We're a small start-up making a left forearm and hand prosthesis that is worked by muscle signals, for adults who lost the arm below the elbow and can't afford a clinical one. I want the first arms on users this year, then about 50 a year. Our first wearers have slim, short limbs: 155 mm round near the end, 194 mm round about 70 mm further up, and ending some 140 mm short of the wrist. They keep their own 2 mm silicone liner, which has an M6 thread at its end. The hand should match a 195 mm adult hand, and the forearm must go through a sleeve, so 85 mm across at most. Keep it all under 700 g.

They need to hold a cup, a key and a coin, and press a button with the index finger alone. I'd like a fingertip pinch of 7.5 N at full effort and 2.4 N held, and a key grip of 6.5 N and 2.2 N. It should carry 1.5 kg on the palm or hooked on the fingers, and 0.15 kg on the thumb's tip. It should close in half a second and last a day, say a thousand grips of three seconds. A straight finger will get knocked, so allow 35 N on the fingertip. Expect sweat, rain and keys in the same bag. Charging has to be from a 12 V medical adapter to IEC 60601-1. A clinic should be able to swap the hand with a screwdriver.

Parts and outside work should stay under €1,500 an arm. We have a bench workshop with a small mill and lathe. Nearby we can use foundries, moulders, sheet-metal and welding shops, printing bureaus for most plastics and metals, wood and composite shops, spring and rubber makers, a paint shop and a board assembler.

---

## What the hand has to resist

- **Hooked bag:** 1.5 kg over four fingers is 3.7 N each. At the middle of the second segment, 50 mm from the knuckle, that is 0.18 N m.
- **Pinch:** 7.5 N on a pad 78 mm from the knuckle is 0.585 N m.
- **Knock:** 35 N on the pad, 78 mm out, is 2.7 N m. Stops must take this, not gears.
- **Socket:** 14.7 N on the palm acts about 257 mm from the socket's middle. Over a couple 46 mm apart that is 82 N, or 89 N with half the load itself, so I take 100 N. The arm's own weight comes on top.

## Where the motors and the battery go

| Choice | Option | Verdict |
|---|---|---|
| Finger drive | One motor shared by four fingers | Cheapest, but the index can't press a button alone without added locks |
| | A motor in each finger | A micro servo's case is 21 mm deep along its shaft, which would lie across the finger, and the fingers stand 20 mm apart |
| | **One servo per finger, in the palm** | Chosen |
| Finger motion | Joints coupled rigidly | One fixed curl, which touches a cup at few points |
| | Tendons | Adaptive, but they need tensioning in service |
| | **Two link loops with joint springs** | Chosen: adaptive, with no cord to adjust |
| Battery | Beside the socket | 66 + 3.6 + 18.8 + 2.8 = 91 mm, over the 85 mm limit |
| | On the upper arm | A cable across the elbow |
| | **Between socket and wrist** | Chosen: a 70 mm pack fits in the 140 mm there |

The index and ring servos lie abreast near the knuckles, 2 × 28.5 = 57 mm in a palm 80 mm wide inside. The little and middle fingers' servos lie behind them. Hence rods of 42, 56 and 88 mm. A fifth servo swings the thumb and a sixth, in the thumb's own block, curls it.

## A finger that wraps by itself

The segments are 36, 28 and 22 mm, so the middle fingertip lies 109 + 86 = 195 mm from the wrist. Crank and lever arm are both 10 mm and the rod equals the shaft distance, so the lever gets the servo's torque one to one. The lever's 20 mm arm drives a 43 mm link, a rocker, a 29 mm link and the fingertip. When the first segment meets an object, the lever goes on and curls the outer two.

Each joint has a torsion spring, of 0.11, 0.31 and 0.40 N mm a degree from knuckle to tip. They share out the travel of a free finger. A load on the pad lays the finger straight on its stops, which suits a pinch.

Each crank stays at least 20.5° from dead centre, so a rod carries at most 720 / (10 × sin 20.5°) = 206 N. In the little finger's rod, 3.6 × 1.5 mm and bowed 2 mm, that gives 38 MPa direct and 127 MPa in bending, which stainless sheet bears. The knuckle and middle joints get hardened 3 mm pins, which see about 325 MPa. The rod runs beside the lever, so the seat's nearer cheek, 2.2 mm thick, takes two thirds of its pull: 136 / (3 × 2.2) = 21 MPa under the pin.

The knock decides two sections:
- The second segment's waist, about 11.3 × 4.25 mm, sees 35 × 25.4 / 34 = 26 MPa.
- The knuckle's two stops touch over 11.4 mm² together, 5.7 mm from the pin, and see 35 × 78 / 5.7 / 11.4 = 42 MPa.

Printed nylon fails at about 48 MPa.

## A thumb with one curl and one swing

A rod turns the thumb's first segment. A coupling rod on its flank sets the second, and a crossed link inside sets the tip. One motor therefore gives one repeatable path, which a key grip needs. The swing covers 90° on a 4 mm pin held in two lugs, so the servo's spline turns the thumb without carrying it.

| Axis | Needs | Has |
|---|---|---|
| Finger, held | 0.184 N m, plus up to 0.016 for its knuckle spring | 0.24 N m rated |
| Finger, pinch | 0.585 N m, plus 0.015 for its knuckle spring | 0.72 N m stall |
| Thumb curl, key grip at 35° | 6.5 N × about 98 mm of pad travel per radian = 0.64 N m | 0.72 × 10.8 / 9.7 = 0.80 N m stall, by the rod's two levers |
| Thumb swing, 0.15 kg at 110 mm | 0.16 N m, plus the thumb's weight | 0.24 N m rated |

The margins are thin. A bigger servo would help the grip, but it would not fit the thumb block or this palm. With the usual gears, 0.6 N m at stall and 0.2 rated, the finger's two rows would leave nothing for friction, so the servos are geared a fifth lower in the same case: 0.72 N m at stall, 0.24 rated. That leaves a sixth for friction. The rods, joint pins and knuckle seats bear the 206 N that a rod then carries. The servos' gears, the M2 screws on which the rods turn, and the chassis walls between servos and knuckles must still be checked for it.

## Socket, lock and electrodes

The socket is printed from each wearer's scan. A ratchet pin in the liner's M6 thread latches in a sprung slide. The lock's housing is blind, so sweat reaches no electrics, and its button lies 1.4 mm down in a well where a flat edge can't press it. Two solid rails stiffen the jaw between the socket's slits; I estimate 3.7 mm of spread at 100 N.

The electrodes sit over the flexors and extensors in soft rubber frames, which let them give 1 mm with the skin and seal their windows. The wearer's liner must have two windows punched in it.

## Fifty arms a year, 23 nylon shapes

Fifty arms can't pay for 23 injection moulds, and the socket differs for each wearer. Powder printing needs no tools and allows hollow, branching shapes, but its holes must be reamed for pins.

| Pieces | Material | Process | What it asks of the shape |
|---|---|---|---|
| Chassis, core, finger seats, segments, thumb carrier and cross link | PA12 | Powder printed; pivots reamed | 0.3 mm beside moving faces |
| Palm shell and covers, forearm panels, wrist connector, back links, lock button | PA12 | Powder printed, painted | Panels 1.4 mm, palm shell 1.5 mm |
| Socket | PA12 | Powder printed, tumbled | Smooth inside |
| Levers, cranks | Aluminium 6061-T6, 3 mm | Laser-cut, tapped, cranks broached for the spline, anodised | Flat outlines |
| Rods, lock slide | Stainless 304, 1.5 mm | Laser-cut | Flat outlines |
| Rockers | Acetal, 3 mm | Cut from sheet, reamed | Flat outlines |
| Pivot bushes | Brass C360 | Turned | Plain rings |
| Grip pads, thumb cap, electrode frames | Nitrile rubber | Pressed in small moulds | Bonding faces |
| Joint springs; lock spring | Stainless 301; 304 | Coiled | Legs seated in slots |
| Cushion, battery pad | Foam | Cut from sheet | Flat |
| Two boards | FR4 | Board assembler; varnished, plugs masked | Flat deck in the core |

Bought: six sealed, lower-geared serial-bus micro servos with their own current limit and encoder, a protected two-cell 7.4 V, 2,600 mAh pack, two electrodes, pins, screws, inserts, switch, button and charge socket.

## Leads through a slanted wrist

Six three-wire servo leads pass through openings in the wrist and plug into the controller board. The thumb's lead has a slack loop beside the swing axis, tied at one end and clipped at the other. The electrode leads run over the core, apart from the servo leads. The rocker switch opens the main supply and so stops every drive.

## Building and repairing it

Fingers and thumb are pinned together on the bench. The four finger servos go into the chassis, then the thumb, then the fingers on two dowels and two screws each, and then the swing servo. The wrist connector is bolted to the hand and plugs onto two tongues of the core. With the panels off, two cross screws and six plugs free the hand. The radial panel comes off before the back panel, which covers the battery.

## Check against the brief

| Target | Verdict |
|---|---|
| Cup, key, coin | To be tested in use |
| Index alone on a button | Met: it has its own servo |
| 195 mm hand | Met: 195 mm from wrist to middle fingertip |
| 85 mm across | Met: about 76 mm at most |
| Under 700 g | To be weighed. The budget is 540 g; counting the pieces gives about 617 g, over the budget but inside the limit before the six locks are added |
| Limb and liner | Met for the limb given: over its liner it is 155 + 13 = 168 and 194 + 13 = 207 mm round, as the socket is inside. The liner stays open: wearers must be asked whether theirs may have the two windows; a limb of 260 mm girth would not fit these panels |
| Pinch 7.5 / 2.4 N | To be tested: 7.5 N takes 0.585 + 0.015 = 0.6 of 0.72 N m, and 2.4 N takes 0.187 + 0.015 = 0.202 of 0.24 N m, so about a sixth is left for friction |
| Key grip 6.5 / 2.2 N | To be tested |
| 1.5 kg on palm | To be tested, with the socket's spread |
| 1.5 kg hooked | Not shown: the knuckle takes 0.2 of 0.24 N m, but a fully curled middle joint needs 3.7 N × 14 mm = 0.052 N m and 0.028 for its spring, and gets at most 0.32 × 0.24 = 0.077, and less as the tip curls. So it opens somewhat; how far, and whether the bag stays on, must be worked out and tested |
| 0.15 kg on thumb | To be tested: 0.24 − 0.16 = 0.08 N m is left for the thumb's weight and friction |
| Close in 0.5 s | 132° / 383°/s = 0.34 s unloaded; to be tested loaded |
| Thousand grips | 0.83 h × 6 × 0.33 A = 1.64 Ah of 2.6 Ah, before idle current and what each closing and opening draws, which must be measured; to be tested |
| 35 N knock | To be tested; near 40 N the stops' corners yield locally |
| Sweat, rain, keys | Lips close the seams over boards and battery, and the boards are varnished. The palm's rod slots stay open above the servos, so it is not watertight and the servos are bought sealed at case and shaft. The rocker switch and grip button aren't sealed and need rubber boots, and the outer screws, of blackened steel, must become stainless; to be tested |
| Medical adapter | Met in the arm: the charger draws 0.8 A through a capped 12 V socket made for 2 A. The adapter, to IEC 60601-1, must be supplied with it |
| Hand swap | Met with two screwdrivers, a cross-head for the panels and a 2 mm hex for the wrist |
| €1,500 | Not costed. Printed nylon and flat cut metal serve it; the sealed, lower-geared servos and the locks need a quote first |
| First arms this year, then 50 a year | Not shown: a schedule must count the locks' design, the tests and the delivery times |

There are no brakes, so a load opens the hand when the power is off, and a hot cup could scald someone. Each drive needs a lock that holds the rated 0.24 N m without current but slips below the 0.72 N m of stall, so that the other hand can pull it open and a knock still reaches the stops. Its room in the palm and the thumb block and its weight, within the 700 − 617 = 83 g left, must be worked out. The model below doesn't have these locks yet, and needs them before release.

Two more weaknesses stay open until the buyer says whether wearers can do with them. The wrist doesn't turn; that would take a rotating joint between connector and core. The grip is far below the 15 N and more of clinical hands; more would take bigger servos and a new palm.

design.py (build123d, millimetres) builds the pieces and their assembly, and ends with product, the parts list, where each made piece names the folder of its shop programs. Its other words: bodies: what moves as one, the first standing still; joins: how the copies of a body hold; joints: a tree, each at 0 in the pose drawn; stops: copies that meet at the end of a range; loops: pins that close a linkage; springs: their two ends; order: each copy with the way it comes from, and how far; show: about six seconds of the product at work; stands: false if it is held, hung or bolted down; mounted: what a wall, door or bench holds; carries: the load of its use; yearly: how many are made in a year; spec: the ratings, loads, sizes and flows of such a product; aside: pushed off its place meanwhile; drives: what moves each axis; tools: tool points with their payload; harnesses: wires and cables with their ends, holds and runs, cut to length. Part 1 of 3:

FILE: design.py
"""Myoelectric forearm prosthesis, left: four adaptive linkage fingers, a coupled thumb, six micro servos, printed shells.

The arm's own frame: X from the wrist to the fingers, Y toward the thumb, Z out of the palm.
Each link of a digit runs along x from its first pin, with z toward the gripping side.

A servo turns each knuckle lever by a crank and rod. The lever pushes the long back link, the rocker, the short
back link and the fingertip; a spring in each of the three joints shares out the travel, so that the outer
segments go on curling when the inner one meets an object or its stop. A load on the pad lays the finger
straight on its stops, for a pinch of 7.5 N at stall and 2.4 N without end, 6 degrees short of the knuckle's stop.
The thumb has one freedom: its servo's rod turns the base segment, a coupling rod the middle one and a crossed
link the tip. In the key grip it presses its pad square on the index's flank, with 6.5 N at stall and 2.2 N without end.
"""

import math
from collections import namedtuple

from build123d import *


# ---- Pose
ARM_HEIGHT, ARM_DIP = 110, 36
POSE = {"index": (0, 0, 0), "middle": (28, 10, 28), "ring": (44, 10, 28), "little": (47, 10, 28)}  # base, middle and end joint
THUMB_SWING, THUMB_CURL = 58, 13

# ---- Ranges, from the flat, open hand
FINGER_RANGE, THUMB_RANGE, SWING_RANGE = (96, 90, 90), 60, (15, 105)
LEVER_TRAVEL = {"index": 132, "middle": 132, "ring": 132, "little": 125}  # to a fist; each crank stays 20 or more from its dead centre

# ---- Digits
FINGERS = ("index", "middle", "ring", "little")
DIGITS = (*FINGERS, "thumb")
KNUCKLE = {"index": (106, 30, 5), "middle": (109, 10, 4), "ring": (104, -10, 2), "little": (96, -30, 2)}
BASE_L, MIDDLE_L, TIP_L = 36, 28, 22
LEVER_L, LONG_L, LONG_TILT, SHORT_L = 20, 43, 12, 29
ROCKER_IN, ROCKER_OUT, ROCKER_SPREAD = 7, 16, 14  # the straight finger's outer joints get 0.28 and 0.10 of the lever's torque; a load on the pad outweighs them with 0.53 and 0.16
TAIL_L, TAIL_ANGLE = 9.5, -138
PIN_D, PRESS, RUN, SLIP = 2, -0.01, 0.1, 0.02  # knurled hinge pins and dowels, and what their reamed holes have over them
PRESS_D, RUN_D = PIN_D + PRESS, PIN_D + RUN
PLAY, PLATE_T, LEAD_IN = 0.3, 3, 0.5
SLOT, TONGUE, FORK, TIP_TONGUE, EAR = PLATE_T / 2 + PLAY, 5.7, 8, 3.8, 4  # half widths, from the digit's middle plane
BOSS_R, EYE_R, TIP_BOSS = 3.3, 2.8, 3
STOP_X, NECK_Z = 4.2, 2.3
Hinge = namedtuple("Hinge", "tongue fork cheek_r stop_top stop_z shoulder_l pin")  # of a digit's base and middle joint
FINGER_HINGE, THUMB_HINGE = Hinge(6.5, 9, 3.8, -4.4, -7.6, 7, 3), Hinge(TONGUE, FORK, BOSS_R, -2.5, -5, 4, PIN_D)
CARRIER_HINGE = THUMB_HINGE._replace(fork=FINGER_HINGE.fork, cheek_r=FINGER_HINGE.cheek_r, pin=FINGER_HINGE.pin)  # the thumb's base joint has a finger's pin, since its rod pushes far to one side
ARCH_HALF, ARCH_Z = 5.2, (-0.3, 4)  # the middle segment's waist: 31 MPa under 40 N on the pad
# Rows: x, half width, back, widest line, front, fullness (2 is an ellipse)
BASE_ROWS = [(12, 6.8, -3.6, 0, 2.6, 4), (16, 7.7, -4.2, 0, 5.6, 4), (23, 7.8, -4, 0, 5.2, 4), (32, 7.8, -3.5, 0, 3.1, 5)]
LONG_ROWS = [(-5.5, 5, -6.6, -4, -2.5, 3), (-2.6, 6.8, -6, 0, 2.6, 3.5), (4, 7.4, -5.2, 0, 3.3, 4), (13, 7.6, -4.6, 0, 3.6, 4), (24, 7.6, -4.6, 0, 4.2, 4), (34.5, 7.4, -5.2, 0, 3.2, 4)]
SHORT_ROWS = [(-3.2, 7.3, -4.8, 0, 2.4, 4), (3, 7.5, -4.6, 0, 2.8, 4), (15, 6.8, -3.6, -0.5, 1.8, 3.5), (SHORT_L - 3, 5.6, -4.5, 0, 2.6, 4), (SHORT_L + 2.8, 5.2, -4.5, 0, 2.2, 4)]
TIP_ROWS = [(-3, 6.1, -8.4, -1, 2.9, 4), (2, 6.4, -7.8, -1, 4, 3.2), (8, 6.5, -6.3, -1, 4.9, 2.5), (14, 5.9, -4.6, -0.8, 4.2, 2.2), (19, 4.3, -3.1, -0.6, 2.5, 2.1), (21, 2.8, -2.2, -0.6, 1.2, 2), (TIP_L, 0.8, -1.1, -0.6, -0.1, 2)]
PAD_FROM, PAD_Z = 5, 0.6
PAD_KEY = (12, 8, 3, 1.5)  # middle, length, width, depth
SEAT_X, SEAT_Z, BEAM_T = (-21, -8.6), (-8, -3.6), 7  # a seat's foot, from its knuckle
SEAT_SCREW_AT, DOWEL_AT = ([(x, s * 4.5) for s in (-1, 1)] for x in (-17.4, -12.2))  # two screws clamp it and two dowels aim it
DOWEL_L = 8
# The knuckle beam is deep behind the back links' heels: how far forward under each finger, and y and z of its back
BEAM_FRONT, BEAM_BACK = {"index": 90.7, "middle": 86, "ring": 87.5, "little": 80.7}, [(-38, -12), (-24, -14.3), (-12, -14.3), (-3, -16), (14, -16), (22, -17.5), (38, -11)]

# ---- Joint springs
# The base spring outweighs the finger. The stiff outer two, whose legs are held both ways, keep its shape within 3 degrees however the arm is held.
Coil = namedtuple("Coil", "wire r turns free")  # r: the outside radius; free: the joint's angle at which it is slack
COILS = (Coil(0.5, 3.7, 4, -50), Coil(0.6, 3.7, 3, -2), Coil(0.6, 2.9, 3, 22))  # base, middle and end joint: 0.11, 0.31 and 0.40 N mm a degree
LEG_L, LEG_RISE, LEG_FIT, SPRING_ROOM, ARBOR_IN = 6, 30, 0.2, 2.7, 1

# ---- Micro servo, about its shaft: z up from the bottom of the case, which lies toward -x
CASE_L, CASE_W, CASE_H, SHAFT_IN = 23, 12, 21, 6
TAB_Z, TAB_T, TAB_L, TAB_PITCH = 16, 2, 32, 28
CASE_X = SHAFT_IN - CASE_L / 2
TAB_HOLES = [CASE_X + s * TAB_PITCH / 2 for s in (-1, 1)]
HUMP_H, COLLAR_H, SERVO_H = 25, 25.6, 28.5
SPLINE_D, SPLINE_ROOT, SPLINE_TEETH = 4.8, 4.3, 20  # micro servo spline
LEAD_X = SHAFT_IN - CASE_L  # the lead leaves by a notch in this bottom edge
SERVO_FIT = 0.2

# ---- Cranks and rods
CRANK_R, CRANK_HUB = 10, 4
ARM_OPEN = {"index": 46, "middle": 37, "ring": 37, "little": 33}  # each lever's short arm swings about the square to its own rod, which carries 206 N at most: 165 MPa in a rod, 325 in a joint pin
ROD_T, ROD_W, ROD_EYE, ROD_BORE = 1.5, 4.2, 3, 3.3
BUSH_D, BUSH_BORE, BUSH_L = 3.24, 2.05, 2.1
ROD_Y, ROD_SLOT = SLOT + ROD_T / 2, 4.2  # the palm's slot leaves 1.35 a side for 0.9 of side play
SERVO_DROP = COLLAR_H + PLATE_T + PLAY + ROD_T / 2  # from the rod's middle plane to the bottom of the case
RODS = {"short": (42, 3, 2.8), "medium": (56, 2, 0.5, 3.6), "long": (88, 1.8, 1.8, 3.6), "thumb": (27, 0, 0, 3), "coupling": (31, 0, 0, 3)}  # length, bow at the crank, bow at the lever, width if less
DRIVE = {"index": ("short", -11, 1, 1, 1), "middle": ("long", -13, -1, 1, -1), "ring": ("short", -8.5, 1, 1, 1), "little": ("medium", 3.5, 1, -1, 1)}  # rod, shaft's height, side of the lever, way of the shaft, way of the case

# ---- Thumb
SWING_Y, SWING_Z, SWING_SERVO_X = 15, 6, -1
SWING_PIN, SWING_HEAD, SWING_PRESS_D, SWING_RUN_D = (4, 22), (6.5, 1.2), 3.98, 4.1
THUMB_AT, THUMB_LEAN, THUMB_TWIST = (46.5, 35, 3), 22, 42  # the base joint, on the carrier
BLOCK_AT = (-13, -10)  # the flexion servo's shaft, from the base joint
THUMB_BASE_L, THUMB_LUG = 31, (8, -11)
ANCHOR_R, CROSS_LINK_L = 6.4, 31  # the crossed link that curls the tip, and its pin on the carrier
COUPLING_R, COUPLING_ARM, COUPLING_Y = 5, (8.5, -118), 9.5  # the rod that curls the middle segment: its pivots on the carrier and on that segment, and their faces
THUMB_LINK_ROWS = [(x, half * 1.33, *rest) for x, half, *rest in SHORT_ROWS]
THUMB_TIP_ROWS = [(-3, 7.3, -8.4, -1, 2.9, 4), (2, 7.7, -7.8, -1, 4.5, 3.2), (7, 7.7, -6.9, -0.8, 5.1, 2.6), (14, 7.2, -5.6, -0.5, 4.7, 2.4), (19, 5.7, -4.3, -0.4, 3.5, 2.2), (21, 3.9, -3.1, -0.4, 2.3, 2), (TIP_L, 1.6, -1.6, -0.4, 0.8, 2)]
CAP_FROM, CAP_PEG = 8, [(7, 5.4, -4.6, -0.8, 2.9, 3), (14.5, 3.8, -3.2, -0.5, 2.3, 3)]  # the thumb's pad is a cap on a peg
PINCH_FLAT = (15, 45, 8)  # the flat on that cap which faces the fingers' pads: distance from the end joint, turn toward the fingers, tilt
THUMB_ROD_Y, SLEEVE, LEAD_ROOM, HUB_R, CARRIER_T, TIE_Y = -20, 1.6, 3.6, 4.2, 7.2, 8
BLOCK_FACE = -BOSS_R - PLAY  # the sleeve is thicker where it carries the base joint, and as thick where its arm joins

# ---- Skin. Rows as above; the palm's front has an ulnar, a middle and a radial height
WALL, SHELL_WALL, PANEL_WALL = 2, 1.5, 1.4
FOREARM_ROWS = [(-220, 36.5, -34.5, 3, 39.5, 2), (-200, 37.5, -34.5, 3.5, 41, 2), (-170, 37, -32, 5.5, 43, 2), (-140, 34.5, -28, 7, 42, 2), (-110, 31.5, -23, 7.5, 37.5, 2.1),
                (-80, 29, -20, 6, 31.5, 2.3), (-50, 28, -19, 3, 24.5, 2.6), (-20, 28, -19.5, 1, 21, 2.8), (22, 28.5, -19.5, 0.5, 20, 2.8)]
PALM_ROWS = [(-6, 28, -22, -5, (16, 15, 16), 3), (14, 32.5, -24.5, -5, (21, 20, 21), 3.2), (28, 37, -25.5, -5, (28, 25, 22), 3.2), (40, 40, -25.5, -5, (30, 24, 21), 3.4), (52, 41.5, -25, -5, (27, 19, 21), 3.6),
             (64, 41.5, -23.5, -5, (23, 18, 23), 4), (76, 41.5, -20.5, -5, (22, 15, 18.5), 4.5), (90, 41.5, -18, -5, (20, 13, 14.5), 4.5), (106, 41.5, -16, -5, (14, 10, 12), 4.5)]
WRIST_SLANT, WRIST_FROM, WRIST_TO, BAND_INSET = 24, 0, 9, 0.4
WRIST_NOTCH = [(6.5, -8), (-4.5, -17), (-6, -22), (6.5, -22)]  # the band narrows toward the back of the wrist
PANEL_ROLL, PANEL_GAP = 21, 4
SEAM_TABS, SEAM_TAB = [(-73, -8.4, 0), (-22, -13.7, 10.5)], (10, 3.2, 0.6)  # two tabs of the core show in the ulnar seam: place, height, slope; length, width, depth under the skin
SIDE_SEAM = [(-190, -18), (-160, -16.5), (-135, -14.5), (-109, -11.5), (-80, -8.5), (-48, -10), (-23, -13.5), (0, -18.5), (20, -23)]
PALM_EDGE = [(-10, -13), (10, -11.5), (26, -9), (56, -3.5), (80, -1), (110, 0)]
COVER_EDGE = [(-10, -14), (8, -14), (22, -15), (52, -11), (80, -3), (96, -1.2)]
THUMB_OPENING = [(23.8, 50), (23.8, -4, 6), (31, -12, 6), (53, -12, 8), (66.5, 4, 8), (66.5, 34, 1), (63, 50)]
CREASES, CREASE = [[(65, 14), (70, 10.2), (79, 7.5)], [(50, -15), (66, -23), (83, -27.5)]], (1.4, 0.7)  # the two lines in the palm; width and depth
SHELL_SCREW, HORN_SCREW, FLANK_Y, SIDE_SEAT = (71, 1.2), (-9.2, -5.8), 39, 1.6  # two screws on the ulnar seam: through the palm shell, and through the cover's horn (from the little finger's knuckle)

# ---- Chassis, wrist, core and socket
FLANGE_X, FLANGE_T, CORE_X, SOCKET_X = 5, 3.5, -13, -130
KEEL_Z, LUG_X, LUG_T, REAR_LUG, CROSS_X, INDEX_WEB = -21, 45.2, 4.8, (31.3, 35.3), (74, 78), 80.8
ULNAR_WALL, KEEL_WEB = (41, -4), (56, -15.5)  # the ulnar wall's rear end and top; the front and top of the web that ties it to the middle wall and the keel
WRIST_BOLTS, WRIST_BOLT_X, WRIST_PEGS = [(-10, -10), (-11.5, 8), (16.5, -7.5)], -1, [(-18.5, 9.5), (7, -14)]
WRIST_TONGUES = [(5, -23.4, -27.3), (-8, 21.4, 25.3)]  # of the core, in the connector: each one's cross screw along the arm, its outer face, and the screw's head
TONGUE_Z, TONGUE_SIZE, TONGUE_END, TONGUE_FIT = 1, (6, 8), 4.5, 0.15
LEAD_WAYS = [(-5, 11, -11, 15), (-21.3, -14.1, -11.3, -4.2)]  # y and z of the passages through the wrist
PALM_POSTS = [(79, -14, 2), (82, 15, 2)]
HEEL_PEG, HEEL_PEG_D, THENAR_POST, THENAR_PEG, LEAD_CLIP = (21, -10, 12.5), 4, (19.5, 26, -4.2), (12.8, 21.5, -4.5), (8.3, 13)
COVER_POSTS, COVER_SEAT = [(11.5, -10), (30, 16), (58, -0.8)], -22.3
SOCKET_Z = 5.5  # the socket's rows lie about this height, rolled like the panels; each wearer's are read off a scan
SOCKET_ROWS = [(-206, 34.6, -37, -2.4, 32.8, 2), (-188, 34.8, -30.5, -1.2, 28.4, 2.15), (-169, 34.7, -27.2, 0, 27.2, 2.3), (-150, 33.2, -25, 1, 26.6, 2.3), (SOCKET_X, 28, -22.5, 1.5, 26, 2.2)]
SOCKET_INSET = PANEL_WALL + 0.4  # how far under the skin it backs the panels
SLITS = {-1: -154, 1: -175.5}  # how far the ulnar and the radial slit reach
JAW = [(-207, -17), (-178, -17), (-160, -7), (-146, -7), (-133, -21), (-147, -33), (-147, -45), (-207, -45)]  # two rails along the jaw between the slits, solid out to the panels: 100 N spreads it 3.7, at 22 MPa
JAW_RAILS = (-8, 8)  # their inner edges
SOCKET_WALL, SOCKET_FLOOR, CUSHION = 1.8, 4, (44, 3, 16)  # the cushion: across, thick, hole for the liner's boss
SOCKET_SCREWS, SOCKET_BOSS, FLOOR_Z = [(-20, 17), (12, 23), (3, -6.8)], (7.4, 2.4), 7.5  # three blind bosses locate it in the core; the middle of its floor
ELECTRODE, ELECTRODE_X = (27, 18, 10), -168
ELECTRODE_SITES = [(0, 22.5, 2.5), (186, 22.8, 7)]  # flexors and extensors: angle round the socket, contacts from its axis, tilt
ELECTRODE_WAYS = [(3.5, 31), (-9, -15.5)]  # for their leads, through the core's bulkhead
FRAME_STEPS, FRAME_Z = (1, 2.2, 4, 6), (0.5, 2.6, 4, 6.5)  # an electrode's rubber frame: how far sleeve, collar, web and rim reach round it; heights of its face, rim, seat and sleeve
FRAME_GIVE, GUARD = 1, (3, 5)  # the electrode's travel, and the rim round it on which the panel lands
LOCK_Z, LOCK_T, LOCK_W, LOCK_STEM, LOCK_TRAVEL, LOCK_PLAY = 10.2, 1.5, 11, 4, 1.8, 0.25
LOCK_ENDS, LOCK_EYE, LOCK_STOP = (-4.5, 14, 30.7), 7, (8.5, 4.8)  # the slide's two shoulders and its end, from the liner's pin; its eye; the pin that stops it
LINER_PIN, LINER_NECK, RATCHET = 6, 3.2, (3, 3.6)  # the ratchet: teeth, pitch
LOCK_BUTTON, LOCK_WALL, LOCK_HEIGHT = (12.4, 28.3, 3.5), 1.3, 3.6  # the button: across, its inner face, long; it lies 1.4 down in its well, where only a fingertip reaches it
LOCK_SPRING = (0.6, 4.6, 8, 14.5, 11)  # wire, across, coils, free and fitted length: 8 N, and 12 N pressed
JACK_AT, JACK_WELL = (-38, -8, -14.2), 12  # under the back panel, far from the limb
BULKHEAD_T, DECK_Z, BOARD_T = (3, 6), 8, 1.2
CELL_D, PACK_L, PACK_AT = 18.8, 70, (-88.5, 0, -5)  # two 18650 cells in shrink film
ROOF_FROM, ROOF_T, PACK_PAD, PACK_PAD_AT = -115, 1.2, (28, 14, 5), (-106, -2, -18.3)
BOARDS = {"power": (-99, 34, (-13, 13)), "controller": (-53, 46, (-19, 13.7))}  # middle, length, rows of screws
BOARD_W, BOARD_SCREW_Y = 49.5, 21.8
SERVO_PLUGS = {name: (6.5 if k % 2 else 18, 6.2 * (k - 2.5)) for k, name in enumerate(("ring", "middle", "swing", "little", "thumb", "index"))}  # on the controller board
LAMP_AT, LIGHT_PIPE = (6, 21), (3, 9)  # the state lamp on that board, and the rod that leads its light through the radial panel
CONTROL_Y, CONTROL_Z, SWITCH_X, BUTTON_X, CONTROL_DEPTH, LUG_L = 22, -1.5, -47, -30, 11.5, 4
PANEL_POSTS = {"radial": [(-17.5, 25), (-127, 37)], "back": [(-19, -90), (-127, -90)]}  # places along the arm, and angles from the thumb's side
PANEL_SEAT, PANEL_BOSS = 1.7, 3.5  # depths under the skin
PANEL_LUGS = [(-25.5, -21), (-120, -25.5)]
LAP_HALF, LAP_T, BAY_LAP = 5.5, 1, (5, 9.5, 18.4)  # the lips that close the seams over the boards and the battery from within

# ---- Holes for standard parts
M2_CLEAR, M2_HEAD, M3_CLEAR, M3_HEAD, TAPPING_PILOT = 2.4, 4.6, 3.4, 6.2, 1.7
M2_INSERT, M3_INSERT, POST_D, PEG_D = (3, 4.5), (4, 5.5), 6.5, 3


# ======== Geometry of the linkages
def polar(r, angle):
    return Vector(r * math.cos(math.radians(angle)), 0, r * math.sin(math.radians(angle)))


def flat(v):
    return (v.X, v.Z)


def heading(v):
    return math.degrees(math.atan2(v.Z, v.X))


def knee(centre, radius, target, length, side=-1):
    """The end of an arm about centre that a link of this length joins to target."""
    d = (target - centre).length
    return centre + polar(radius, heading(target - centre) + side * math.degrees(math.acos((radius**2 + d * d - length**2) / (2 * radius * d))))


def pins_of(angles, base=BASE_L):
    """A digit's pins in its own plane. A, D, E: the three joints; B: the lever's end; C, G: the rocker's ends; F: the fingertip's tail."""
    a = Vector()
    d = a + polar(base, angles[0])
    e = d + polar(MIDDLE_L, sum(angles[:2]))
    f = e + polar(TAIL_L, sum(angles) + TAIL_ANGLE)
    g = knee(d, ROCKER_OUT, f, SHORT_L)
    c = d + polar(ROCKER_IN, heading(g - d) - ROCKER_SPREAD)
    return {"A": a, "B": knee(a, LEVER_L, c, LONG_L), "C": c, "D": d, "E": e, "F": f, "G": g, "T": e + polar(TIP_L, sum(angles))}


BASE_OF = {**dict.fromkeys(FINGERS, BASE_L), "thumb": THUMB_BASE_L}
ARM = Pos(0, 0, ARM_HEIGHT) * Rot(0, ARM_DIP, 0)
LEVER_OPEN = heading(pins_of((0, 0, 0))["B"])
ARM_BEND = {f: round(angle - LEVER_OPEN) for f, angle in ARM_OPEN.items()}  # between a lever's two arms
CARRIER = Pos(0, SWING_Y, SWING_Z) * Rot(THUMB_SWING, 0, 0)
THUMB = Pos(THUMB_AT) * Rot(0, 0, 90 - THUMB_LEAN) * Rot(THUMB_TWIST, 0, 0)  # on the carrier
ROOT = {**{f: Pos(KNUCKLE[f]) for f in FINGERS}, "thumb": CARRIER * THUMB}


def thumb_anchor():
    """Where the crossed link ends on the carrier."""
    return knee(Vector(), ANCHOR_R, pins_of((0, 0, 0), THUMB_BASE_L)["C"], CROSS_LINK_L, 1)


def coupling_anchor():
    """Where the coupling rod ends on the carrier."""
    return knee(Vector(), COUPLING_R, polar(THUMB_BASE_L, 0) + polar(*COUPLING_ARM), RODS["coupling"][0], 1)


def thumb_angles(base):
    """The thumb has one freedom: the coupling rod sets its middle joint, and the crossed link, rocker and back link its end joint."""
    d = polar(THUMB_BASE_L, base)
    middle = heading(knee(d, COUPLING_ARM[0], coupling_anchor(), RODS["coupling"][0], 1) - d) - COUPLING_ARM[1]
    e = d + polar(MIDDLE_L, middle)
    g = d + polar(ROCKER_OUT, heading(knee(d, ROCKER_IN, thumb_anchor(), CROSS_LINK_L, 1) - d) + ROCKER_SPREAD)
    end = heading(knee(e, TAIL_L, g, SHORT_L, 1) - e) - TAIL_ANGLE
    return (base, round(middle - base, 3), round(end - middle, 3))


def driven_pins(digit, angles):
    """The pins with those of the drive. O: the servo's shaft; P: the crank pin; Q: the rod's far end; H, K: the ends of the thumb's coupling rod."""
    p = pins_of(angles, BASE_OF[digit])
    if digit == "thumb":
        o, q = Vector(BLOCK_AT[0], 0, BLOCK_AT[1]), polar(THUMB_LUG[0], angles[0]) + polar(THUMB_LUG[1], angles[0] + 90)
        return {**p, "B": thumb_anchor(), "H": coupling_anchor(), "K": p["D"] + polar(COUPLING_ARM[0], COUPLING_ARM[1] + sum(angles[:2])), "O": o, "P": knee(o, CRANK_R, q, RODS["thumb"][0]), "Q": q}
    drop = KNUCKLE[digit][2] - DRIVE[digit][1]
    o, q = Vector(-math.sqrt(RODS[DRIVE[digit][0]][0] ** 2 - drop**2), 0, -drop), polar(CRANK_R, heading(p["B"]) + ARM_BEND[digit])
    return {**p, "O": o, "P": o + q, "Q": q}


POSE["thumb"] = thumb_angles(THUMB_CURL)
PINS = {d: driven_pins(d, POSE[d]) for d in DIGITS}
ROD_PLANE = {**{f: DRIVE[f][2] * ROD_Y for f in FINGERS}, "thumb": THUMB_ROD_Y}
SHAFT_WAY = {**{f: DRIVE[f][3] for f in FINGERS}, "thumb": -1}
COUPLING_PLANE = COUPLING_Y + PLAY + ROD_T / 2


def link(digit, first, second, y=0):
    """The place of the link that runs from one of a digit's pins to another."""
    p = PINS[digit]
    return ROOT[digit] * Pos(p[first] + Vector(0, y, 0)) * Rot(0, -heading(p[second] - p[first]), 0)


def on_edge(thickness):
    """Stands a flat piece up in a digit's plane."""
    return Rot(90, 0, 0) * Pos(0, 0, -thickness / 2)


def facing(point, way, x_dir=None):
    """A place whose z points this way: for a screw, the way that its head looks."""
    return Plane(origin=point, x_dir=x_dir, z_dir=way).location


def servo_on(digit):
    """A digit's servo, from its base joint."""
    way = SHAFT_WAY[digit]
    return facing(PINS[digit]["O"] + Vector(0, ROD_PLANE[digit] - way * SERVO_DROP, 0), (0, way, 0), (0, 0, -1) if digit == "thumb" else (DRIVE[digit][4], 0, 0))


SERVO = {**{d: ROOT[d] * servo_on(d) for d in DIGITS}, "swing": facing((SWING_SERVO_X, SWING_Y, SWING_Z), (1, 0, 0), (0, 1, 0))}
SWING_SPLINE = facing((SWING_SERVO_X + COLLAR_H, 0, 0), (1, 0, 0), (0, 1, 0))  # on the carrier
SOCKET = Pos(0, 0, SOCKET_Z) * Rot(-PANEL_ROLL, 0, 0)
SENSORS = [SOCKET * Rot(angle, 0, 0) * Pos(ELECTRODE_X, 0, z) * Rot(0, tilt, 0) for angle, z, tilt in ELECTRODE_SITES]
LAMP = Pos(BOARDS["controller"][0], 0, DECK_Z + BOARD_T + 1.5) * Pos(LAMP_AT)
LOCK = facing((SOCKET_X, 0, LOCK_Z), (1, 0, 0), (0, 1, 0))  # x toward its button, z out of the socket's floor


def crank_at(digit):
    p, way = PINS[digit], SHAFT_WAY[digit]
    return ROOT[digit] * facing(p["O"] + Vector(0, ROD_PLANE[digit] - way * (SERVO_DROP - COLLAR_H), 0), (0, way, 0), p["P"] - p["O"])


# ======== Features that several pieces share
def block(x0, x1, y0, y1, z0, z1, mode=Mode.ADD, at=Location()):
    add(at * Pos(min(x0, x1), min(y0, y1), min(z0, z1)) * Solid.make_box(abs(x1 - x0), abs(y1 - y0), abs(z1 - z0)), mode=mode)


def post(start, way, d, length, mode=Mode.ADD, at=Location()):
    add(at * Solid.make_cylinder(d / 2, length, Plane(start, z_dir=way)), mode=mode)


def bore(start, way, d, length, at=Location()):
    post(start, way, d, length, Mode.SUBTRACT, at)


def outline(*runs):
    """A face from corners (u, v), rounded corners (u, v, r) and lists of points that a curve passes through."""
    with BuildSketch(mode=Mode.PRIVATE) as sketch:
        with BuildLine():
            ends = [(r[0], r[-1]) if isinstance(r, list) else (r[:2], r[:2]) for r in runs]
            for run, (_, last), (first, _) in zip(runs, ends, ends[1:] + ends[:1]):
                if isinstance(run, list):
                    Spline(*run)
                if math.dist(last, first) > 1e-6:
                    Line(last, first)
        make_face()
        for corner in (r for r in runs if isinstance(r, tuple) and len(r) == 3):
            fillet(sketch.vertices().sort_by_distance((*corner[:2], 0))[0], corner[2])
    return sketch.sketch.face()


def prism(face, plane, start, end, mode=Mode.ADD, at=Location()):
    add(at * Solid.extrude(plane.offset(start) * face, plane.z_dir * (end - start)), mode=mode)


def side(face, y0, y1, mode=Mode.ADD, at=Location()):
    """Extrudes an outline in x and z from y0 to y1."""
    prism(face, Plane.XZ, -y0, -y1, mode, at)


def pin_hole(x, z, d):
    bore((x, -2 * FORK, z), (0, 1, 0), d, 4 * FORK)


def crown(s, ulnar, front, radial):
    """Blends three heights across a section, from s = -1 to 1."""
    return front + ((radial if s > 0 else ulnar) - front) * math.sin(min(abs(s) / 0.65, 1) * math.pi / 2) ** 2


def section(x, half, back, mid, ulnar, front, radial, n, count=32):
    """A closed superellipse across x, whose front follows three heights."""
    points = []
    for k in range(count):
        t = 2 * math.pi * k / count - math.pi / 2
        r = (abs(math.cos(t)) ** n + abs(math.sin(t)) ** n) ** (-1 / n)
        s, rise = r * math.cos(t), r * math.sin(t)
        top = crown(s, ulnar, front, radial)
        points.append(Vector(x, half * s, mid + rise * (top - mid if rise > 0 else mid - back)))
    return Wire([Edge.make_spline(points, periodic=True, parameters=[6 * k for k in range(count + 1)])])


def row_at(rows, x):
    """The sizes at x, on curves that pass through the rows and never overshoot them."""
    table = [(*r[:4], *(r[4] if isinstance(r[4], tuple) else (r[4],) * 3), r[5]) for r in rows]
    rates = [[(v - u) / (b[0] - a[0]) for u, v in zip(a, b)] for a, b in zip(table, table[1:])]
    slopes = [rates[0], *([2 * p * q / (p + q) if p * q > 0 else 0 for p, q in zip(a, b)] for a, b in zip(rates, rates[1:])), rates[-1]]
    k = max(i for i, r in enumerate(table[:-1]) if r[0] <= x or i == 0)
    h = table[k + 1][0] - table[k][0]
    t = (x - table[k][0]) / h
    return [(1 + 2 * t) * (1 - t) ** 2 * a + t * (1 - t) ** 2 * h * p + t * t * (3 - 2 * t) * b + t * t * (t - 1) * h * q for a, b, p, q in zip(table[k], table[k + 1], slopes[k], slopes[k + 1])]


def body(rows, inset=0, start=None, end=None, steps=14):
    """A smooth solid through the rows, or the one that lies inset inside it."""
    start, end = rows[0][0] if start is None else start, rows[-1][0] if end is None else end
    places = [start + (end - start) * k / steps for k in range(steps + 1)] if steps else [r[0] for r in rows]
    sizes = [row_at(rows, x) for x in places]
    return Solid.make_loft([section(x, half - inset, back + inset, mid, u - inset, f - inset, r - inset, n) for x, half, back, mid, u, f, r, n in sizes])


def skin(rows, wall=SHELL_WALL):
    """The open-ended wall round a body."""
    outer, inner = (body(rows, inset).faces().sort_by(Axis.X) for inset in (0, wall))
    return Solid(Shell([outer[1], inner[1], *[Face(outer[k].outer_wire(), [inner[k].outer_wire()]) for k in (0, 2)]]))


def inside_forearm(inset, x0, x1, mode=Mode.ADD):
    add(body(FOREARM_ROWS, inset) & Pos(x0, -50, -50) * Solid.make_box(x1 - x0, 100, 100), mode=mode)


def past_wrist(x, mode):
    """All that lies on the hand's side of the slanted wrist plane through x."""
    block(0, 200, -100, 100, -100, 100, mode, Pos(x, 0, 0) * Rot(0, WRIST_SLANT, 0))


def cheeks(x, tail, hinge, at=Location()):
    """The outer half of a joint at x: two cheeks, with square corners that stop the next segment when it is straight."""
    r, top, low = hinge.cheek_r, hinge.stop_top, hinge.stop_z
    shape = outline(*tail, (x + r, r, r - 0.1), (x + r, top + 1), (x + STOP_X, top), (x + STOP_X, low), (x - 1, low))
    for s in (-1, 1):
        side(shape, s * (hinge.tongue + PLAY), s * hinge.fork, at=at)
    fork_mouth(x + r, 1, hinge.tongue + PLAY, top + 1, r, at)


def fork_mouth(x, way, half, z0, z1, at=Location()):
    """Chamfers a fork's two inner edges at x, to lead the tongue and its spring in."""
    for s in (-1, 1):
        prism(outline((x - way * LEAD_IN, s * half), (x, s * half), (x, s * (half + LEAD_IN))), Plane.XY, z0, z1, Mode.SUBTRACT, at)


def leg_slot(x, way, tongue, coil):
    """In a fork's root: room for a spring's coil, and the slot in which its outer leg lies."""
    face = -way * (tongue + PLAY)
    bore((x, face, 0), (0, way, 0), 2 * (coil.r + PLAY), SPRING_ROOM + 2 * PLAY)
    block(x, x + way * (LEG_L + 0.5), -way * (tongue - 1.2), face, -coil.r - LEG_FIT / 2, coil.wire - coil.r + LEG_FIT / 2, Mode.SUBTRACT)


def spring_pocket(x, way, tongue, coil):
    """In a tongue's side: the recess for a spring's coil, the arbor inside the coil, and the groove for its inner leg."""
    floor = way * (tongue - SPRING_ROOM)
    bore((x, floor, 0), (0, way, 0), 2 * (coil.r + PLAY), SPRING_ROOM)
    post((x, floor, 0), (0, way, 0), 2 * (coil.r - ARBOR_IN), SPRING_ROOM)
    block(0, way * (LEG_L + 0.5), floor, way * 2 * FORK, -coil.r - LEG_FIT / 2, coil.wire - coil.r + LEG_FIT / 2, Mode.SUBTRACT, Pos(x, 0, 0) * Rot(0, -way * LEG_RISE, 0))


def shoulders(low, hinge):
    """The stops beside a tongue, which meet the corners of the cheeks."""
    side(outline((STOP_X, -2.3), (STOP_X, low, 0.6), (STOP_X + 2.6, low, 0.6), (STOP_X + hinge.shoulder_l, -2.3)), -hinge.fork, hinge.fork)


def spline_points():
    return [flat(polar((SPLINE_ROOT if k % 2 else SPLINE_D) / 2, 180 * k / SPLINE_TEETH)) for k in range(2 * SPLINE_TEETH)]


def servo_room(at, low=-1, high=HUMP_H):
    block(CASE_X - CASE_L / 2 - SERVO_FIT, SHAFT_IN + SERVO_FIT, -CASE_W / 2 - SERVO_FIT, CASE_W / 2 + SERVO_FIT, low, high, Mode.SUBTRACT, at)


def servo_pilots(at, way):
    for x in TAB_HOLES:
        bore((x, 0, TAB_Z + TAB_T / 2), (0, 0, way), TAPPING_PILOT, 9.5, at)


def peg(at, length=1.8, d=PEG_D):
    """A locating peg with a chamfered end."""
    post((0, 0, 0), (0, 0, 1), d, length - LEAD_IN, at=at)
    add(at * Pos(0, 0, length - LEAD_IN) * Solid.make_cone(d / 2, d / 2 - LEAD_IN, LEAD_IN))


def window(y0, y1, z0, z1, x0, x1, r=2):
    """A passage along x with round corners."""
    prism(outline((y0, z0, r), (y1, z0, r), (y1, z1, r), (y0, z1, r)), Plane.YZ, x0, x1, Mode.SUBTRACT)


# ======== Digits
def make_finger_seat():
    with BuildPart() as part:
        (rear, front), (low, high), hinge, leg = SEAT_X, SEAT_Z, FINGER_HINGE, -COILS[0].r
        back = [(front, low), (rear, low), (rear, high + 1), (-10, hinge.cheek_r, 5)]
        cheeks(0, back, hinge)
        stop = [((z - edge.Z) / math.tan(math.radians(LEVER_OPEN)) + edge.X, z) for edge in [polar(EYE_R + 0.1, LEVER_OPEN - 90)] for z in (low, high)]
        side(outline((rear, low), *stop, (rear, high)), -hinge.fork, hinge.fork)  # the lever lands on its front when the finger is knocked back
        ledge = outline((front, low), (-3.4, -5.8), (-3.4, leg), (front, leg))  # carries the spring's leg
        foot, crest = (flat(polar(r, FINGER_RANGE[0]) + polar(NECK_Z, FINGER_RANGE[0] + 90)) for r in (2, 6.2))
        horn = outline(foot, crest, (crest[0] - 1.8, crest[1], 1), (-8, foot[1]))  # ends the flexion
        for s in (-1, 1):
            side(ledge, s * 4, s * hinge.fork)
            side(outline(*back, (-LEG_L - 0.6, hinge.cheek_r), (-LEG_L - 0.6, high)), s * TONGUE, s * hinge.fork)  # the cheeks are thicker behind the tongue
            side(horn, s * (hinge.tongue + PLAY), s * hinge.fork)
        side(outline((rear, high - 0.8), (rear + 2, high), (rear, high)), -TONGUE, TONGUE, Mode.SUBTRACT)
        for spot in SEAT_SCREW_AT:
            countersink(Pos(*spot, high), high - low, 9)
        for spot in DOWEL_AT:
            bore((*spot, low), (0, 0, 1), PIN_D + SLIP, high - low)
        bore((HORN_SCREW[0], -hinge.fork, HORN_SCREW[1]), (0, 1, 0), TAPPING_PILOT, 6)
        pin_hole(0, 0, hinge.pin + PRESS)
    return part.part


def base_segment(length, hinge):
    with BuildPart() as part:
        root, finger = length - BOSS_R - PLAY, hinge == FINGER_HINGE
        neck = [(11, NECK_Z), (4, NECK_Z), (2, BOSS_R, 2), (-BOSS_R, BOSS_R, 3.2), (-BOSS_R, -BOSS_R, 3.2)]
        side(outline(*neck, (11, -BOSS_R)), -hinge.tongue, hinge.tongue)
        side(outline((11, -BOSS_R), (root, -BOSS_R), (root, 2.6), (11, NECK_Z)), -TONGUE, TONGUE)
        add(body([*BASE_ROWS[:-1], (root - 0.4, *BASE_ROWS[-1][1:])], steps=6))
        if finger:  # the cheeks grow out of two deep webs, and a wedge backs the shoulders
            tail = [(root - 1, -6), (root - 10, -3), (root - 10, 2), (root - 3, hinge.cheek_r)]
            cheeks(length, tail, hinge)
            for s in (-1, 1):
                side(outline(*tail, (root, hinge.cheek_r), (root, tail[0][1])), s * (EAR + PLAY), s * hinge.fork)
                prism(outline((root - 10, s * FORK), (root - 5, s * hinge.fork), (root - 10, s * hinge.fork)), Plane.XY, -8, 8, Mode.SUBTRACT)
            side(outline((STOP_X + 1, -3), (STOP_X + 1, -7.2), (STOP_X + 3, -7.2), (19, -3.7), (19, -3)), -TONGUE + 0.2, TONGUE - 0.2)
        else:
            cheeks(length, [(root - 6, -2), (root - 6, 2), (root - 2, BOSS_R)], hinge)
        shoulders(hinge.stop_z, hinge)
        block(STOP_X + PLAY, STOP_X + hinge.shoulder_l - 0.7, -hinge.fork, hinge.fork, -3, NECK_Z)
        side(outline((-4, -8), *([(7.5, -8), (5, -2), (10, 2.6)] if finger else [(10, -8)]), (10, 8), (-4, 8)), -SLOT, SLOT, Mode.SUBTRACT)
        side(outline((length - 18, -5), (length, -5), (length, 3), (length - 5, 1.2)), -SLOT, SLOT, Mode.SUBTRACT)
        side(outline((length - 16.5, -4.6), (length - 7, -2.2), (length, -2.2), (length, -4.6)), -EAR - PLAY, EAR + PLAY, Mode.SUBTRACT)  # room for the ear on the rocker's inner pin
    return part.part


def make_base_segment():
    with BuildPart() as part:
        add(base_segment(BASE_L, FINGER_HINGE))
        spring_pocket(0, 1, FINGER_HINGE.tongue, COILS[0])
        leg_slot(BASE_L, -1, FINGER_HINGE.tongue, COILS[1])
        pin_hole(0, 0, FINGER_HINGE.pin + RUN)
        pin_hole(BASE_L, 0, FINGER_HINGE.pin + PRESS)
    return part.part


THUMB_LUG_Y, BLOCK_WALL = THUMB_ROD_Y + ROD_T / 2 + PLAY, BLOCK_AT[0] + CASE_W / 2 + SERVO_FIT


def make_thumb_base():
    with BuildPart() as part:
        add(base_segment(THUMB_BASE_L, THUMB_HINGE))
        pin_hole(0, 0, CARRIER_HINGE.pin + RUN)
        pin_hole(THUMB_BASE_L, 0, PRESS_D)
        (x, z), face = THUMB_LUG, BLOCK_FACE + 0.1
        heel = outline((15, -3), (2, -3), (-2.8, -8), (face, -8), (face, -13, 0.6), (6, -13, 5))  # lands on the block when the thumb is knocked back
        for s in (-1, 1):
            side(heel, s * SLOT, s * TONGUE)
        lug = outline((x - 3.5, z - 3.5, 3.4), (x + 3.5, z - 3.5, 3.4), (x + 3.5, z + 3.5, 3.4), (x - 3.5, z + 3.5, 3.4))
        side(lug, THUMB_LUG_Y, -FORK)
        side(outline((x - 4, z - 4, 3.9), (x + 6, z - 4, 3.9), (x + 10, 2, 1), (x + 1, 2, 1), (x + 1, -4), (x - 4, z + 3)), -13, -EAR - 2 * PLAY)
        bore((x, THUMB_LUG_Y, z), (0, 1, 0), *M2_INSERT)
        side(outline((0, 8), (9, 8), (25, -5), (0, -5)), -SLOT, SLOT, Mode.SUBTRACT)
        block(0, 9, TONGUE, FORK, 0, BOSS_R, Mode.SUBTRACT)  # passes the coupling rod's boss
    return part.part


def make_thumb_cross_link():
    """Runs through the base segment from the carrier to the rocker"""
    with BuildPart() as part:
        end, elbow = (CROSS_LINK_L, 0), (CROSS_LINK_L - 7, -4.2)
        with BuildSketch(mode=Mode.PRIVATE) as blade:
            SlotCenterPoint((elbow[0] / 2, elbow[1] / 2), elbow, 4.2)
            Circle(2.6)
        with BuildSketch(mode=Mode.PRIVATE) as fork:
            SlotCenterPoint(((elbow[0] + end[0]) / 2, elbow[1] / 2), end, 5.2)
        side(blade.sketch.face(), -PLATE_T / 2, PLATE_T / 2)
        side(fork.sketch.face(), -EAR, EAR)
        bore((end[0], -SLOT, 0), (0, 1, 0), 11, 2 * SLOT)
        pin_hole(0, 0, RUN_D)
        pin_hole(*end, PRESS_D)
    return part.part


def middle_segment(hinge):
    with BuildPart() as part:
        end, (low, high), finger = MIDDLE_L + TIP_BOSS, ARCH_Z, hinge == FINGER_HINGE
        heel = STOP_X + hinge.shoulder_l
        side(outline((-BOSS_R, -BOSS_R, 3.2), (heel - 0.2, -BOSS_R), [(heel + 0.8, -1.7), (heel / 2 + 11, low), (20, -1)], (21.5, -TIP_BOSS), (end, -TIP_BOSS, 2.9), (end, TIP_BOSS, 2.9),
                     [(MIDDLE_L - 3, TIP_BOSS), (15, high), (3, BOSS_R)], (-BOSS_R, BOSS_R, 3.2)), -hinge.tongue, hinge.tongue)
        for s in (-1, 1):
            prism(outline((heel + PLAY, s * hinge.tongue), (19.5, s * ARCH_HALF, 4), (23, s * TIP_TONGUE, 4), (end + 1, s * TIP_TONGUE), (end + 1, s * FORK), (heel + PLAY, s * FORK)), Plane.XY, -8, 8, Mode.SUBTRACT)
        shoulders(hinge.stop_z if finger else -6, hinge)
        side(outline((-4, -8), (6.8, -8), (4, 0), (4, 8), (-4, 8)), -SLOT, SLOT, Mode.SUBTRACT)
        side(outline((3, -3.3), (5, -4.6), (5, -8), (3, -8)), -EAR - PLAY, EAR + PLAY, Mode.SUBTRACT)  # room for the ear when the tip is curled
        if finger:
            spring_pocket(0, 1, hinge.tongue, COILS[1])
            spring_pocket(MIDDLE_L, -1, TIP_TONGUE, COILS[2])
        pin_hole(0, 0, hinge.pin + RUN)
        pin_hole(MIDDLE_L, 0, RUN_D)
    return part.part


def make_middle_segment():
    return middle_segment(FINGER_HINGE)


def make_thumb_middle():
    """A middle segment with an arm for the coupling rod, which reaches back under the base segment's cheek."""
    with BuildPart() as part:
        add(middle_segment(THUMB_HINGE))
        (x, z), inner = flat(polar(*COUPLING_ARM)), EAR + PLAY
        low = z - ROD_EYE
        side(outline((x, z), (-1, -2), (STOP_X + 1, -2), (STOP_X + 1, z)), inner, TONGUE)
        side(outline((x, -7), (2.2, -7), (STOP_X + 0.4, -5.4), (STOP_X + 0.4, -2.3), (STOP_X + 4, -2.3), (STOP_X + 3, low, 4), (x, low)), inner, FORK)
        post((x, inner, z), (0, 1, 0), 2 * ROD_EYE + 0.1, COUPLING_Y - inner)
        bore((x, COUPLING_Y, z), (0, -1, 0), M2_INSERT[0], COUPLING_Y - inner)
    return part.part


def pad_key(mode):
    x, length, width, depth = PAD_KEY
    with BuildSketch(mode=Mode.PRIVATE) as key:
        with Locations((x, 0)):
            SlotOverall(length, width)
    prism(key.sketch.face(), Plane.XY, PAD_Z - depth, PAD_Z, mode)


TAIL = flat(polar(TAIL_L, TAIL_ANGLE))


def tip(rows):
    with BuildPart() as part:
        add(body(rows, steps=0))
        room = TIP_BOSS + PLAY
        side(outline((-5, -room), (room, -room, 3), (room, 8), (-5, 8)), -TIP_TONGUE - PLAY, TIP_TONGUE + PLAY, Mode.SUBTRACT)
        rear, low = TAIL[0] - 2.6, TAIL[1] - 2.6
        side(outline((0, -4), (-3.5, -4), (-4, -TIP_BOSS), (-6, -TIP_BOSS), (rear, -4.4, 2.4), (rear, low, 2.6), (TAIL[0] + 0.5, low), (-3, -8), (0, -7.5)), -PLATE_T / 2, PLATE_T / 2)  # the tail; its top stops under the middle segment
        fork_mouth(rows[0][0], -1, TIP_TONGUE + PLAY, -room, 8)
        pin_hole(0, 0, PRESS_D)
        pin_hole(*TAIL, RUN_D)
    return part.part


def make_fingertip():
    with BuildPart() as part:
        add(tip(TIP_ROWS))
        block(PAD_FROM, TIP_L + 1, -FORK, FORK, PAD_Z, 9, Mode.SUBTRACT)
        pad_key(Mode.SUBTRACT)
        leg_slot(0, 1, TIP_TONGUE, COILS[2])
    return part.part


def make_grip_pad():
    with BuildPart() as part:
        add(body(TIP_ROWS, steps=0))
        block(PAD_FROM, TIP_L + 1, -FORK, FORK, PAD_Z, 9, Mode.INTERSECT)
        pad_key(Mode.ADD)
    return part.part


def make_thumb_tip():
    with BuildPart() as part:
        add(tip(THUMB_TIP_ROWS))
        split(bisect_by=Plane.YZ.offset(CAP_FROM), keep=Keep.BOTTOM)
        add(body(CAP_PEG, steps=0))
    return part.part


def make_thumb_pad():
    with BuildPart() as part:
        distance, turn, tilt = PINCH_FLAT
        add(body(THUMB_TIP_ROWS, steps=0))
        split(bisect_by=Plane.YZ.offset(CAP_FROM), keep=Keep.TOP)
        block(distance, distance + 10, -25, 25, -15, 15, Mode.SUBTRACT, Rot(0, 0, -turn) * Rot(0, tilt, 0))
        add(body(CAP_PEG, steps=0), mode=Mode.SUBTRACT)
    return part.part


def link_shell(rows, hollow_to, at=Location()):
    """A shell along the back of a digit."""
    add(at * body(rows, steps=12))
    add(at * body([(x, half, back, mid, 12, n) for x, half, back, mid, _, n in rows], 1.4, 4, hollow_to, 6), mode=Mode.SUBTRACT)


def link_ends(length, reach, depth=EYE_R + PLAY):
    block(-8, 5, -SLOT, SLOT, -EYE_R - PLAY, 8, Mode.SUBTRACT)
    block(length - reach, length + 8, -SLOT, SLOT, -depth, 8, Mode.SUBTRACT)
    pin_hole(0, 0, PRESS_D)
    pin_hole(length, 0, PRESS_D)


def make_long_back_link():
    with BuildPart() as part:
        link_shell(LONG_ROWS, 25, Rot(0, LONG_TILT, 0))
        end = LONG_L + EYE_R
        side(outline((24, -7.5), (32, -8.5), (34, -5.2), (end - 5, -5.2, 4), (end, -1.6, 2.5), (end, 2.6, 2.6), (32, 2.6, 4), (24, -1.5)), -EAR, EAR)  # an ear reaches up to the rocker
        p = pins_of(FINGER_RANGE)
        joint = polar((p["D"] - p["B"]).length, heading(p["D"] - p["B"]) - heading(p["C"] - p["B"])) + Vector(0, EAR, 0)
        bore(joint, (0, -1, 0), 2 * (BOSS_R + PLAY), 2 * EAR)  # and hooks round the middle joint and its spring in a fist
        bore(joint, (0, -1, 0), 2 * (COILS[1].r + PLAY), EAR - FINGER_HINGE.tongue + SPRING_ROOM + PLAY)
        side(outline((27, 3), (33.5, -0.4), (37.5, -0.4), (41, 3)), -EAR, EAR, Mode.SUBTRACT)
        link_ends(LONG_L, 8.5, 6)
    return part.part


def short_link(rows):
    with BuildPart() as part:
        link_shell(rows, SHORT_L - 4)
        link_ends(SHORT_L, 4.5)
    return part.part


def make_short_back_link():
    return short_link(SHORT_ROWS)


def make_thumb_back_link():
    with BuildPart() as part:
        add(short_link(THUMB_LINK_ROWS))
        side(outline((2, 4), (7, 0, 6), (15, -0.8, 6), (22, 4)), -12, 12, Mode.SUBTRACT)  # its flanks dip under the middle segment's arm
    return part.part


LEVER_EYES = [(0, 0), (LEVER_L, 0)]
LEVER_ARM = {f: flat(polar(CRANK_R, bend)) for f, bend in ARM_BEND.items()}
ROCKER_EYES = [(0, 0), (ROCKER_IN, 0), flat(polar(ROCKER_OUT, ROCKER_SPREAD))]


def arms(hub, *ends, grow=0):
    """A hub with a round-ended arm to each of these points."""
    with BuildSketch(mode=Mode.PRIVATE) as sketch:
        Circle(hub + grow)
        for end in ends:
            SlotCenterPoint((end[0] / 2, end[1] / 2), end, 2 * (EYE_R + grow))
    return sketch.sketch.face()


def lever(finger):
    with BuildPart() as part:
        extrude(arms(BOSS_R, LEVER_EYES[1], LEVER_ARM[finger]), PLATE_T)
        with Locations(LEVER_EYES[0]):
            Hole((FINGER_HINGE.pin + RUN) / 2)
        with Locations(LEVER_EYES[1]):
            Hole(RUN_D / 2)
        with Locations(LEVER_ARM[finger]):
            Hole(1)  # M2
    return part.part


def make_index_lever():
    return lever("index")


def make_knuckle_lever():
    return lever("middle")

def make_little_lever():
    return lever("little")


def rocker(hinge):
    with BuildPart() as part:
        extrude(arms(BOSS_R, *ROCKER_EYES[1:]), PLATE_T)
        with Locations(ROCKER_EYES[0]):
            Hole((hinge.pin + RUN) / 2)
        with Locations(*ROCKER_EYES[1:]):
            Hole(RUN_D / 2)
    return part.part


def make_rocker():
    return rocker(FINGER_HINGE)


def make_thumb_rocker():
    return rocker(THUMB_HINGE)


def make_thumb_carrier():
    """The squared block round the flexion servo, on an arm that swings about x. Its two knuckles ride on the swing pin, so the servo's spline only turns it."""
    with BuildPart() as part:
        start, end, servo = SWING_SPLINE.position.X, LUG_X - PLAY, THUMB * servo_on("thumb")
        post((start, 0, 0), (1, 0, 0), 2 * HUB_R, end - start)
        prism(outline((start, 0), (end, 0), (end, 6.5), (end + 7, 7.5, 2), (end + 7, 14, 2), (end, 20), (start + 4, 22), (start + 3, 16), (start, 15, 1.5)), Plane.XY, -CARRIER_T / 2, CARRIER_T / 2)
        with BuildSketch(mode=Mode.PRIVATE) as sleeve:
            with Locations((CASE_X, 0)):
                RectangleRounded(CASE_L + 2 * (SLEEVE + SERVO_FIT), CASE_W + 2 * (SLEEVE + SERVO_FIT), 1)
        prism(sleeve.sketch.face(), Plane.XY, -LEAD_ROOM - SLEEVE, TAB_Z, at=servo)
        fork, long, thick = CARRIER_HINGE.fork, CASE_L / 2 + SERVO_FIT + SLEEVE, BLOCK_FACE - BLOCK_AT[0]
        prism(outline((CASE_X - long, 0), (CASE_X - long, -thick, 1), (CASE_X + long, -thick, 1), (CASE_X + long, 0)), Plane.XY, 2, TAB_Z, at=servo)
        block(CASE_X - TAB_L / 2, CASE_X + TAB_L / 2, -3.5, thick, TAB_Z - 6, TAB_Z, at=servo)  # the screws' bosses run on into the wall that carries the joint
        prism(arms(CRANK_HUB, (CRANK_R, 0), grow=1.8), Plane.XY, 0, PLATE_T + 2, at=SWING_SPLINE)
        wall, anchor, pivot = BLOCK_WALL, thumb_anchor(), coupling_anchor() + Vector(0, COUPLING_Y, 0)
        low, high = (BLOCK_AT[1] - CASE_X + s * long for s in (-1, 1))
        block(wall, BLOCK_FACE, -fork, fork, low, high, at=THUMB)
        cheeks(0, [(BLOCK_FACE, low), (wall + 1, low), (wall + 1, CARRIER_HINGE.cheek_r)], CARRIER_HINGE, THUMB)  # they run out as ribs on the sleeve
        stop = [flat(polar(x, THUMB_RANGE) + polar(NECK_Z, THUMB_RANGE + 90)) for x in (4.5, 10.8)]
        side(outline((wall, 3.6), (-2.4, 3.6), *stop, (wall, stop[1][1])), -TONGUE, TONGUE, at=THUMB)  # ends the base joint's flexion
        side(outline((wall, 1.8), (pivot.X + 3.2, 1.8), (pivot.X + 3.2, pivot.Z + 3.2, 3), (wall, pivot.Z + 3.2)), TONGUE + PLAY, COUPLING_Y, at=THUMB)  # carries the coupling rod's pivot
        prism(outline((wall, -FORK + 1), (wall, -13.5), (6.5, -13.5, 1), (6.5, -9.5, 1), (-4, -9.5, 1), (-4, -FORK + 1)), Plane.XY, 1.5, 5, at=THUMB)  # guards the crank
        with BuildSketch(mode=Mode.PRIVATE) as room:
            with Locations((CASE_X, 0)):
                RectangleRounded(CASE_L + 2 * SERVO_FIT, CASE_W + 2 * SERVO_FIT, 1)
        prism(room.sketch.face(), Plane.XY, -LEAD_ROOM, SERVO_H, Mode.SUBTRACT, servo)
        block(LEAD_X + 0.5, LEAD_X + 7.5, -10, 0, -LEAD_ROOM, 0, Mode.SUBTRACT, servo)
        block(CASE_X - 17, CASE_X + 17, -CASE_W / 2 - SERVO_FIT, CASE_W / 2 + SERVO_FIT, TAB_Z, SERVO_H, Mode.SUBTRACT, servo)
        servo_pilots(servo, -1)
        block(start + 5.5, start + 7, TIE_Y - 1.6, TIE_Y + 1.6, -4, 4, Mode.SUBTRACT)  # for the lead's cable tie
        block(anchor.X - 2.9, 8, -SLOT, SLOT, 0, 12, Mode.SUBTRACT, THUMB)
        bore(anchor - Vector(0, fork, 0), (0, 1, 0), PRESS_D, fork + EAR + 0.5, THUMB)
        bore(pivot, (0, -1, 0), M2_INSERT[0], COUPLING_Y - TONGUE - PLAY, THUMB)
        bore((0, -fork, 0), (0, 1, 0), CARRIER_HINGE.pin + PRESS, 2 * fork, THUMB)
        prism(arms(CRANK_HUB, (CRANK_R, 0), grow=0.25), Plane.XY, 0, PLATE_T, Mode.SUBTRACT, SWING_SPLINE)  # a crank is bedded here in epoxy
        block(REAR_LUG[0] - PLAY, REAR_LUG[1] + PLAY, -6, HUB_R + 0.6, -6, 6, Mode.SUBTRACT)
        bore((end, 0, 0), (-1, 0, 0), SWING_RUN_D, end - start)
    return part.part


def joint_spring(coil, angle):
    """A torsion spring as it sits in a joint that is bent by this angle."""
    with BuildPart() as part:
        post((0, 0, 0), (0, -1, 0), 2 * coil.r + 0.04, coil_length(coil, angle))  # the coils as a plain ring
        bore((0, 0, 0), (0, -1, 0), 2 * (coil.r - coil.wire) - 0.04, SPRING_ROOM)
        for end, way in zip(spring_tips(coil, angle), (0, angle + LEG_RISE + 180)):
            post(end, polar(1, way), coil.wire, LEG_L)
    return part.part


def coil_length(coil, angle):
    return coil.wire * (coil.turns + 1 + (angle + LEG_RISE) / 360) + 0.04


def spring_tips(coil, angle):
    r, edge, way = coil.r - coil.wire / 2, coil.wire / 2 + 0.02, angle + LEG_RISE
    return Vector(-LEG_L, -edge, -r), polar(r, way - 90) + polar(LEG_L, way) + Vector(0, edge - coil_length(coil, angle), 0)


# Only three springs are wound, one for each joint; each angle at which one sits stands as a piece of its own
SPRING_OF = {(d, k): (COILS[k], POSE[d][k]) for d in FINGERS for k in range(3)}
SPRINGS = dict(zip("ABCDEFGH", sorted(set(SPRING_OF.values()))))


def make_joint_spring_a():
    return joint_spring(*SPRINGS["A"])


def make_joint_spring_b():
    return joint_spring(*SPRINGS["B"])


def make_joint_spring_c():
    return joint_spring(*SPRINGS["C"])


def make_joint_spring_d():
    return joint_spring(*SPRINGS["D"])


def make_joint_spring_e():
    return joint_spring(*SPRINGS["E"])


def make_joint_spring_f():
    return joint_spring(*SPRINGS["F"])


def make_joint_spring_g():
    return joint_spring(*SPRINGS["G"])


def make_joint_spring_h():
    return joint_spring(*SPRINGS["H"])


# ======== Cranks and rods
def make_servo_crank():
    with BuildPart() as part:
        extrude(arms(CRANK_HUB, (CRANK_R, 0)), PLATE_T)
        prism(outline(*spline_points()), Plane.XY, 0, PLATE_T, Mode.SUBTRACT)
        with Locations((CRANK_R, 0)):
            Hole(1)  # M2
    return part.part


def rod(length, first_bow, second_bow, width=ROD_W):
    """A flat rod, bowed so that it clears the crank's screw and the knuckle at the ends of its travel."""
    with BuildPart() as part:
        with BuildSketch():
            bends = [(x, bow) for x, bow in ((9, first_bow), (length - 9, second_bow)) if bow]
            half = width / 2
            add(outline((0, -half), *[(x, bow - half, 8) for x, bow in bends], (length, -half), (length, half), *[(x, bow + half, 8 + width) for x, bow in bends[::-1]], (0, half)))
            with Locations((0, 0), (length, 0)):
                Circle(ROD_EYE)
                Circle(ROD_BORE / 2, mode=Mode.SUBTRACT)
        extrude(amount=ROD_T)
    return part.part


def make_short_rod():
    return rod(*RODS["short"])


def make_medium_rod():
    return rod(*RODS["medium"])


def make_long_rod():
    return rod(*RODS["long"])


def make_thumb_rod():
    return rod(*RODS["thumb"])


def make_coupling_rod():
    return rod(*RODS["coupling"])


def turned(*profile):
    """Revolves corners (radius, z) about z."""
    revolve(Plane.XZ * outline(*profile), Axis.Z)


def make_pivot_bush():
    """An M2 screw clamps it, and the rod's eye turns on it."""
    with BuildPart() as part:
        turned((BUSH_BORE / 2, 0), (BUSH_D / 2, 0), (BUSH_D / 2, BUSH_L), (BUSH_BORE / 2, BUSH_L))
    return part.part


# ======== Palm
LIFT = polar(1, 90 - WRIST_SLANT)  # the shells come off along the wrist's seam
SEAT_SPOTS, DOWEL_SPOTS = ([ROOT[f] * Pos(*spot, SEAT_Z[0]) for f in FINGERS for spot in spots] for spots in (SEAT_SCREW_AT, DOWEL_AT))
SIDE_SPOTS = [facing((x, -FLANK_Y, z), (0, -1, 0)) for x, z in (SHELL_SCREW, (KNUCKLE["little"][0] + HORN_SCREW[0], KNUCKLE["little"][2] + HORN_SCREW[1]))]


def tab_face(servo, z=TAB_Z):
    return (SERVO[servo] * Pos(0, 0, z)).position
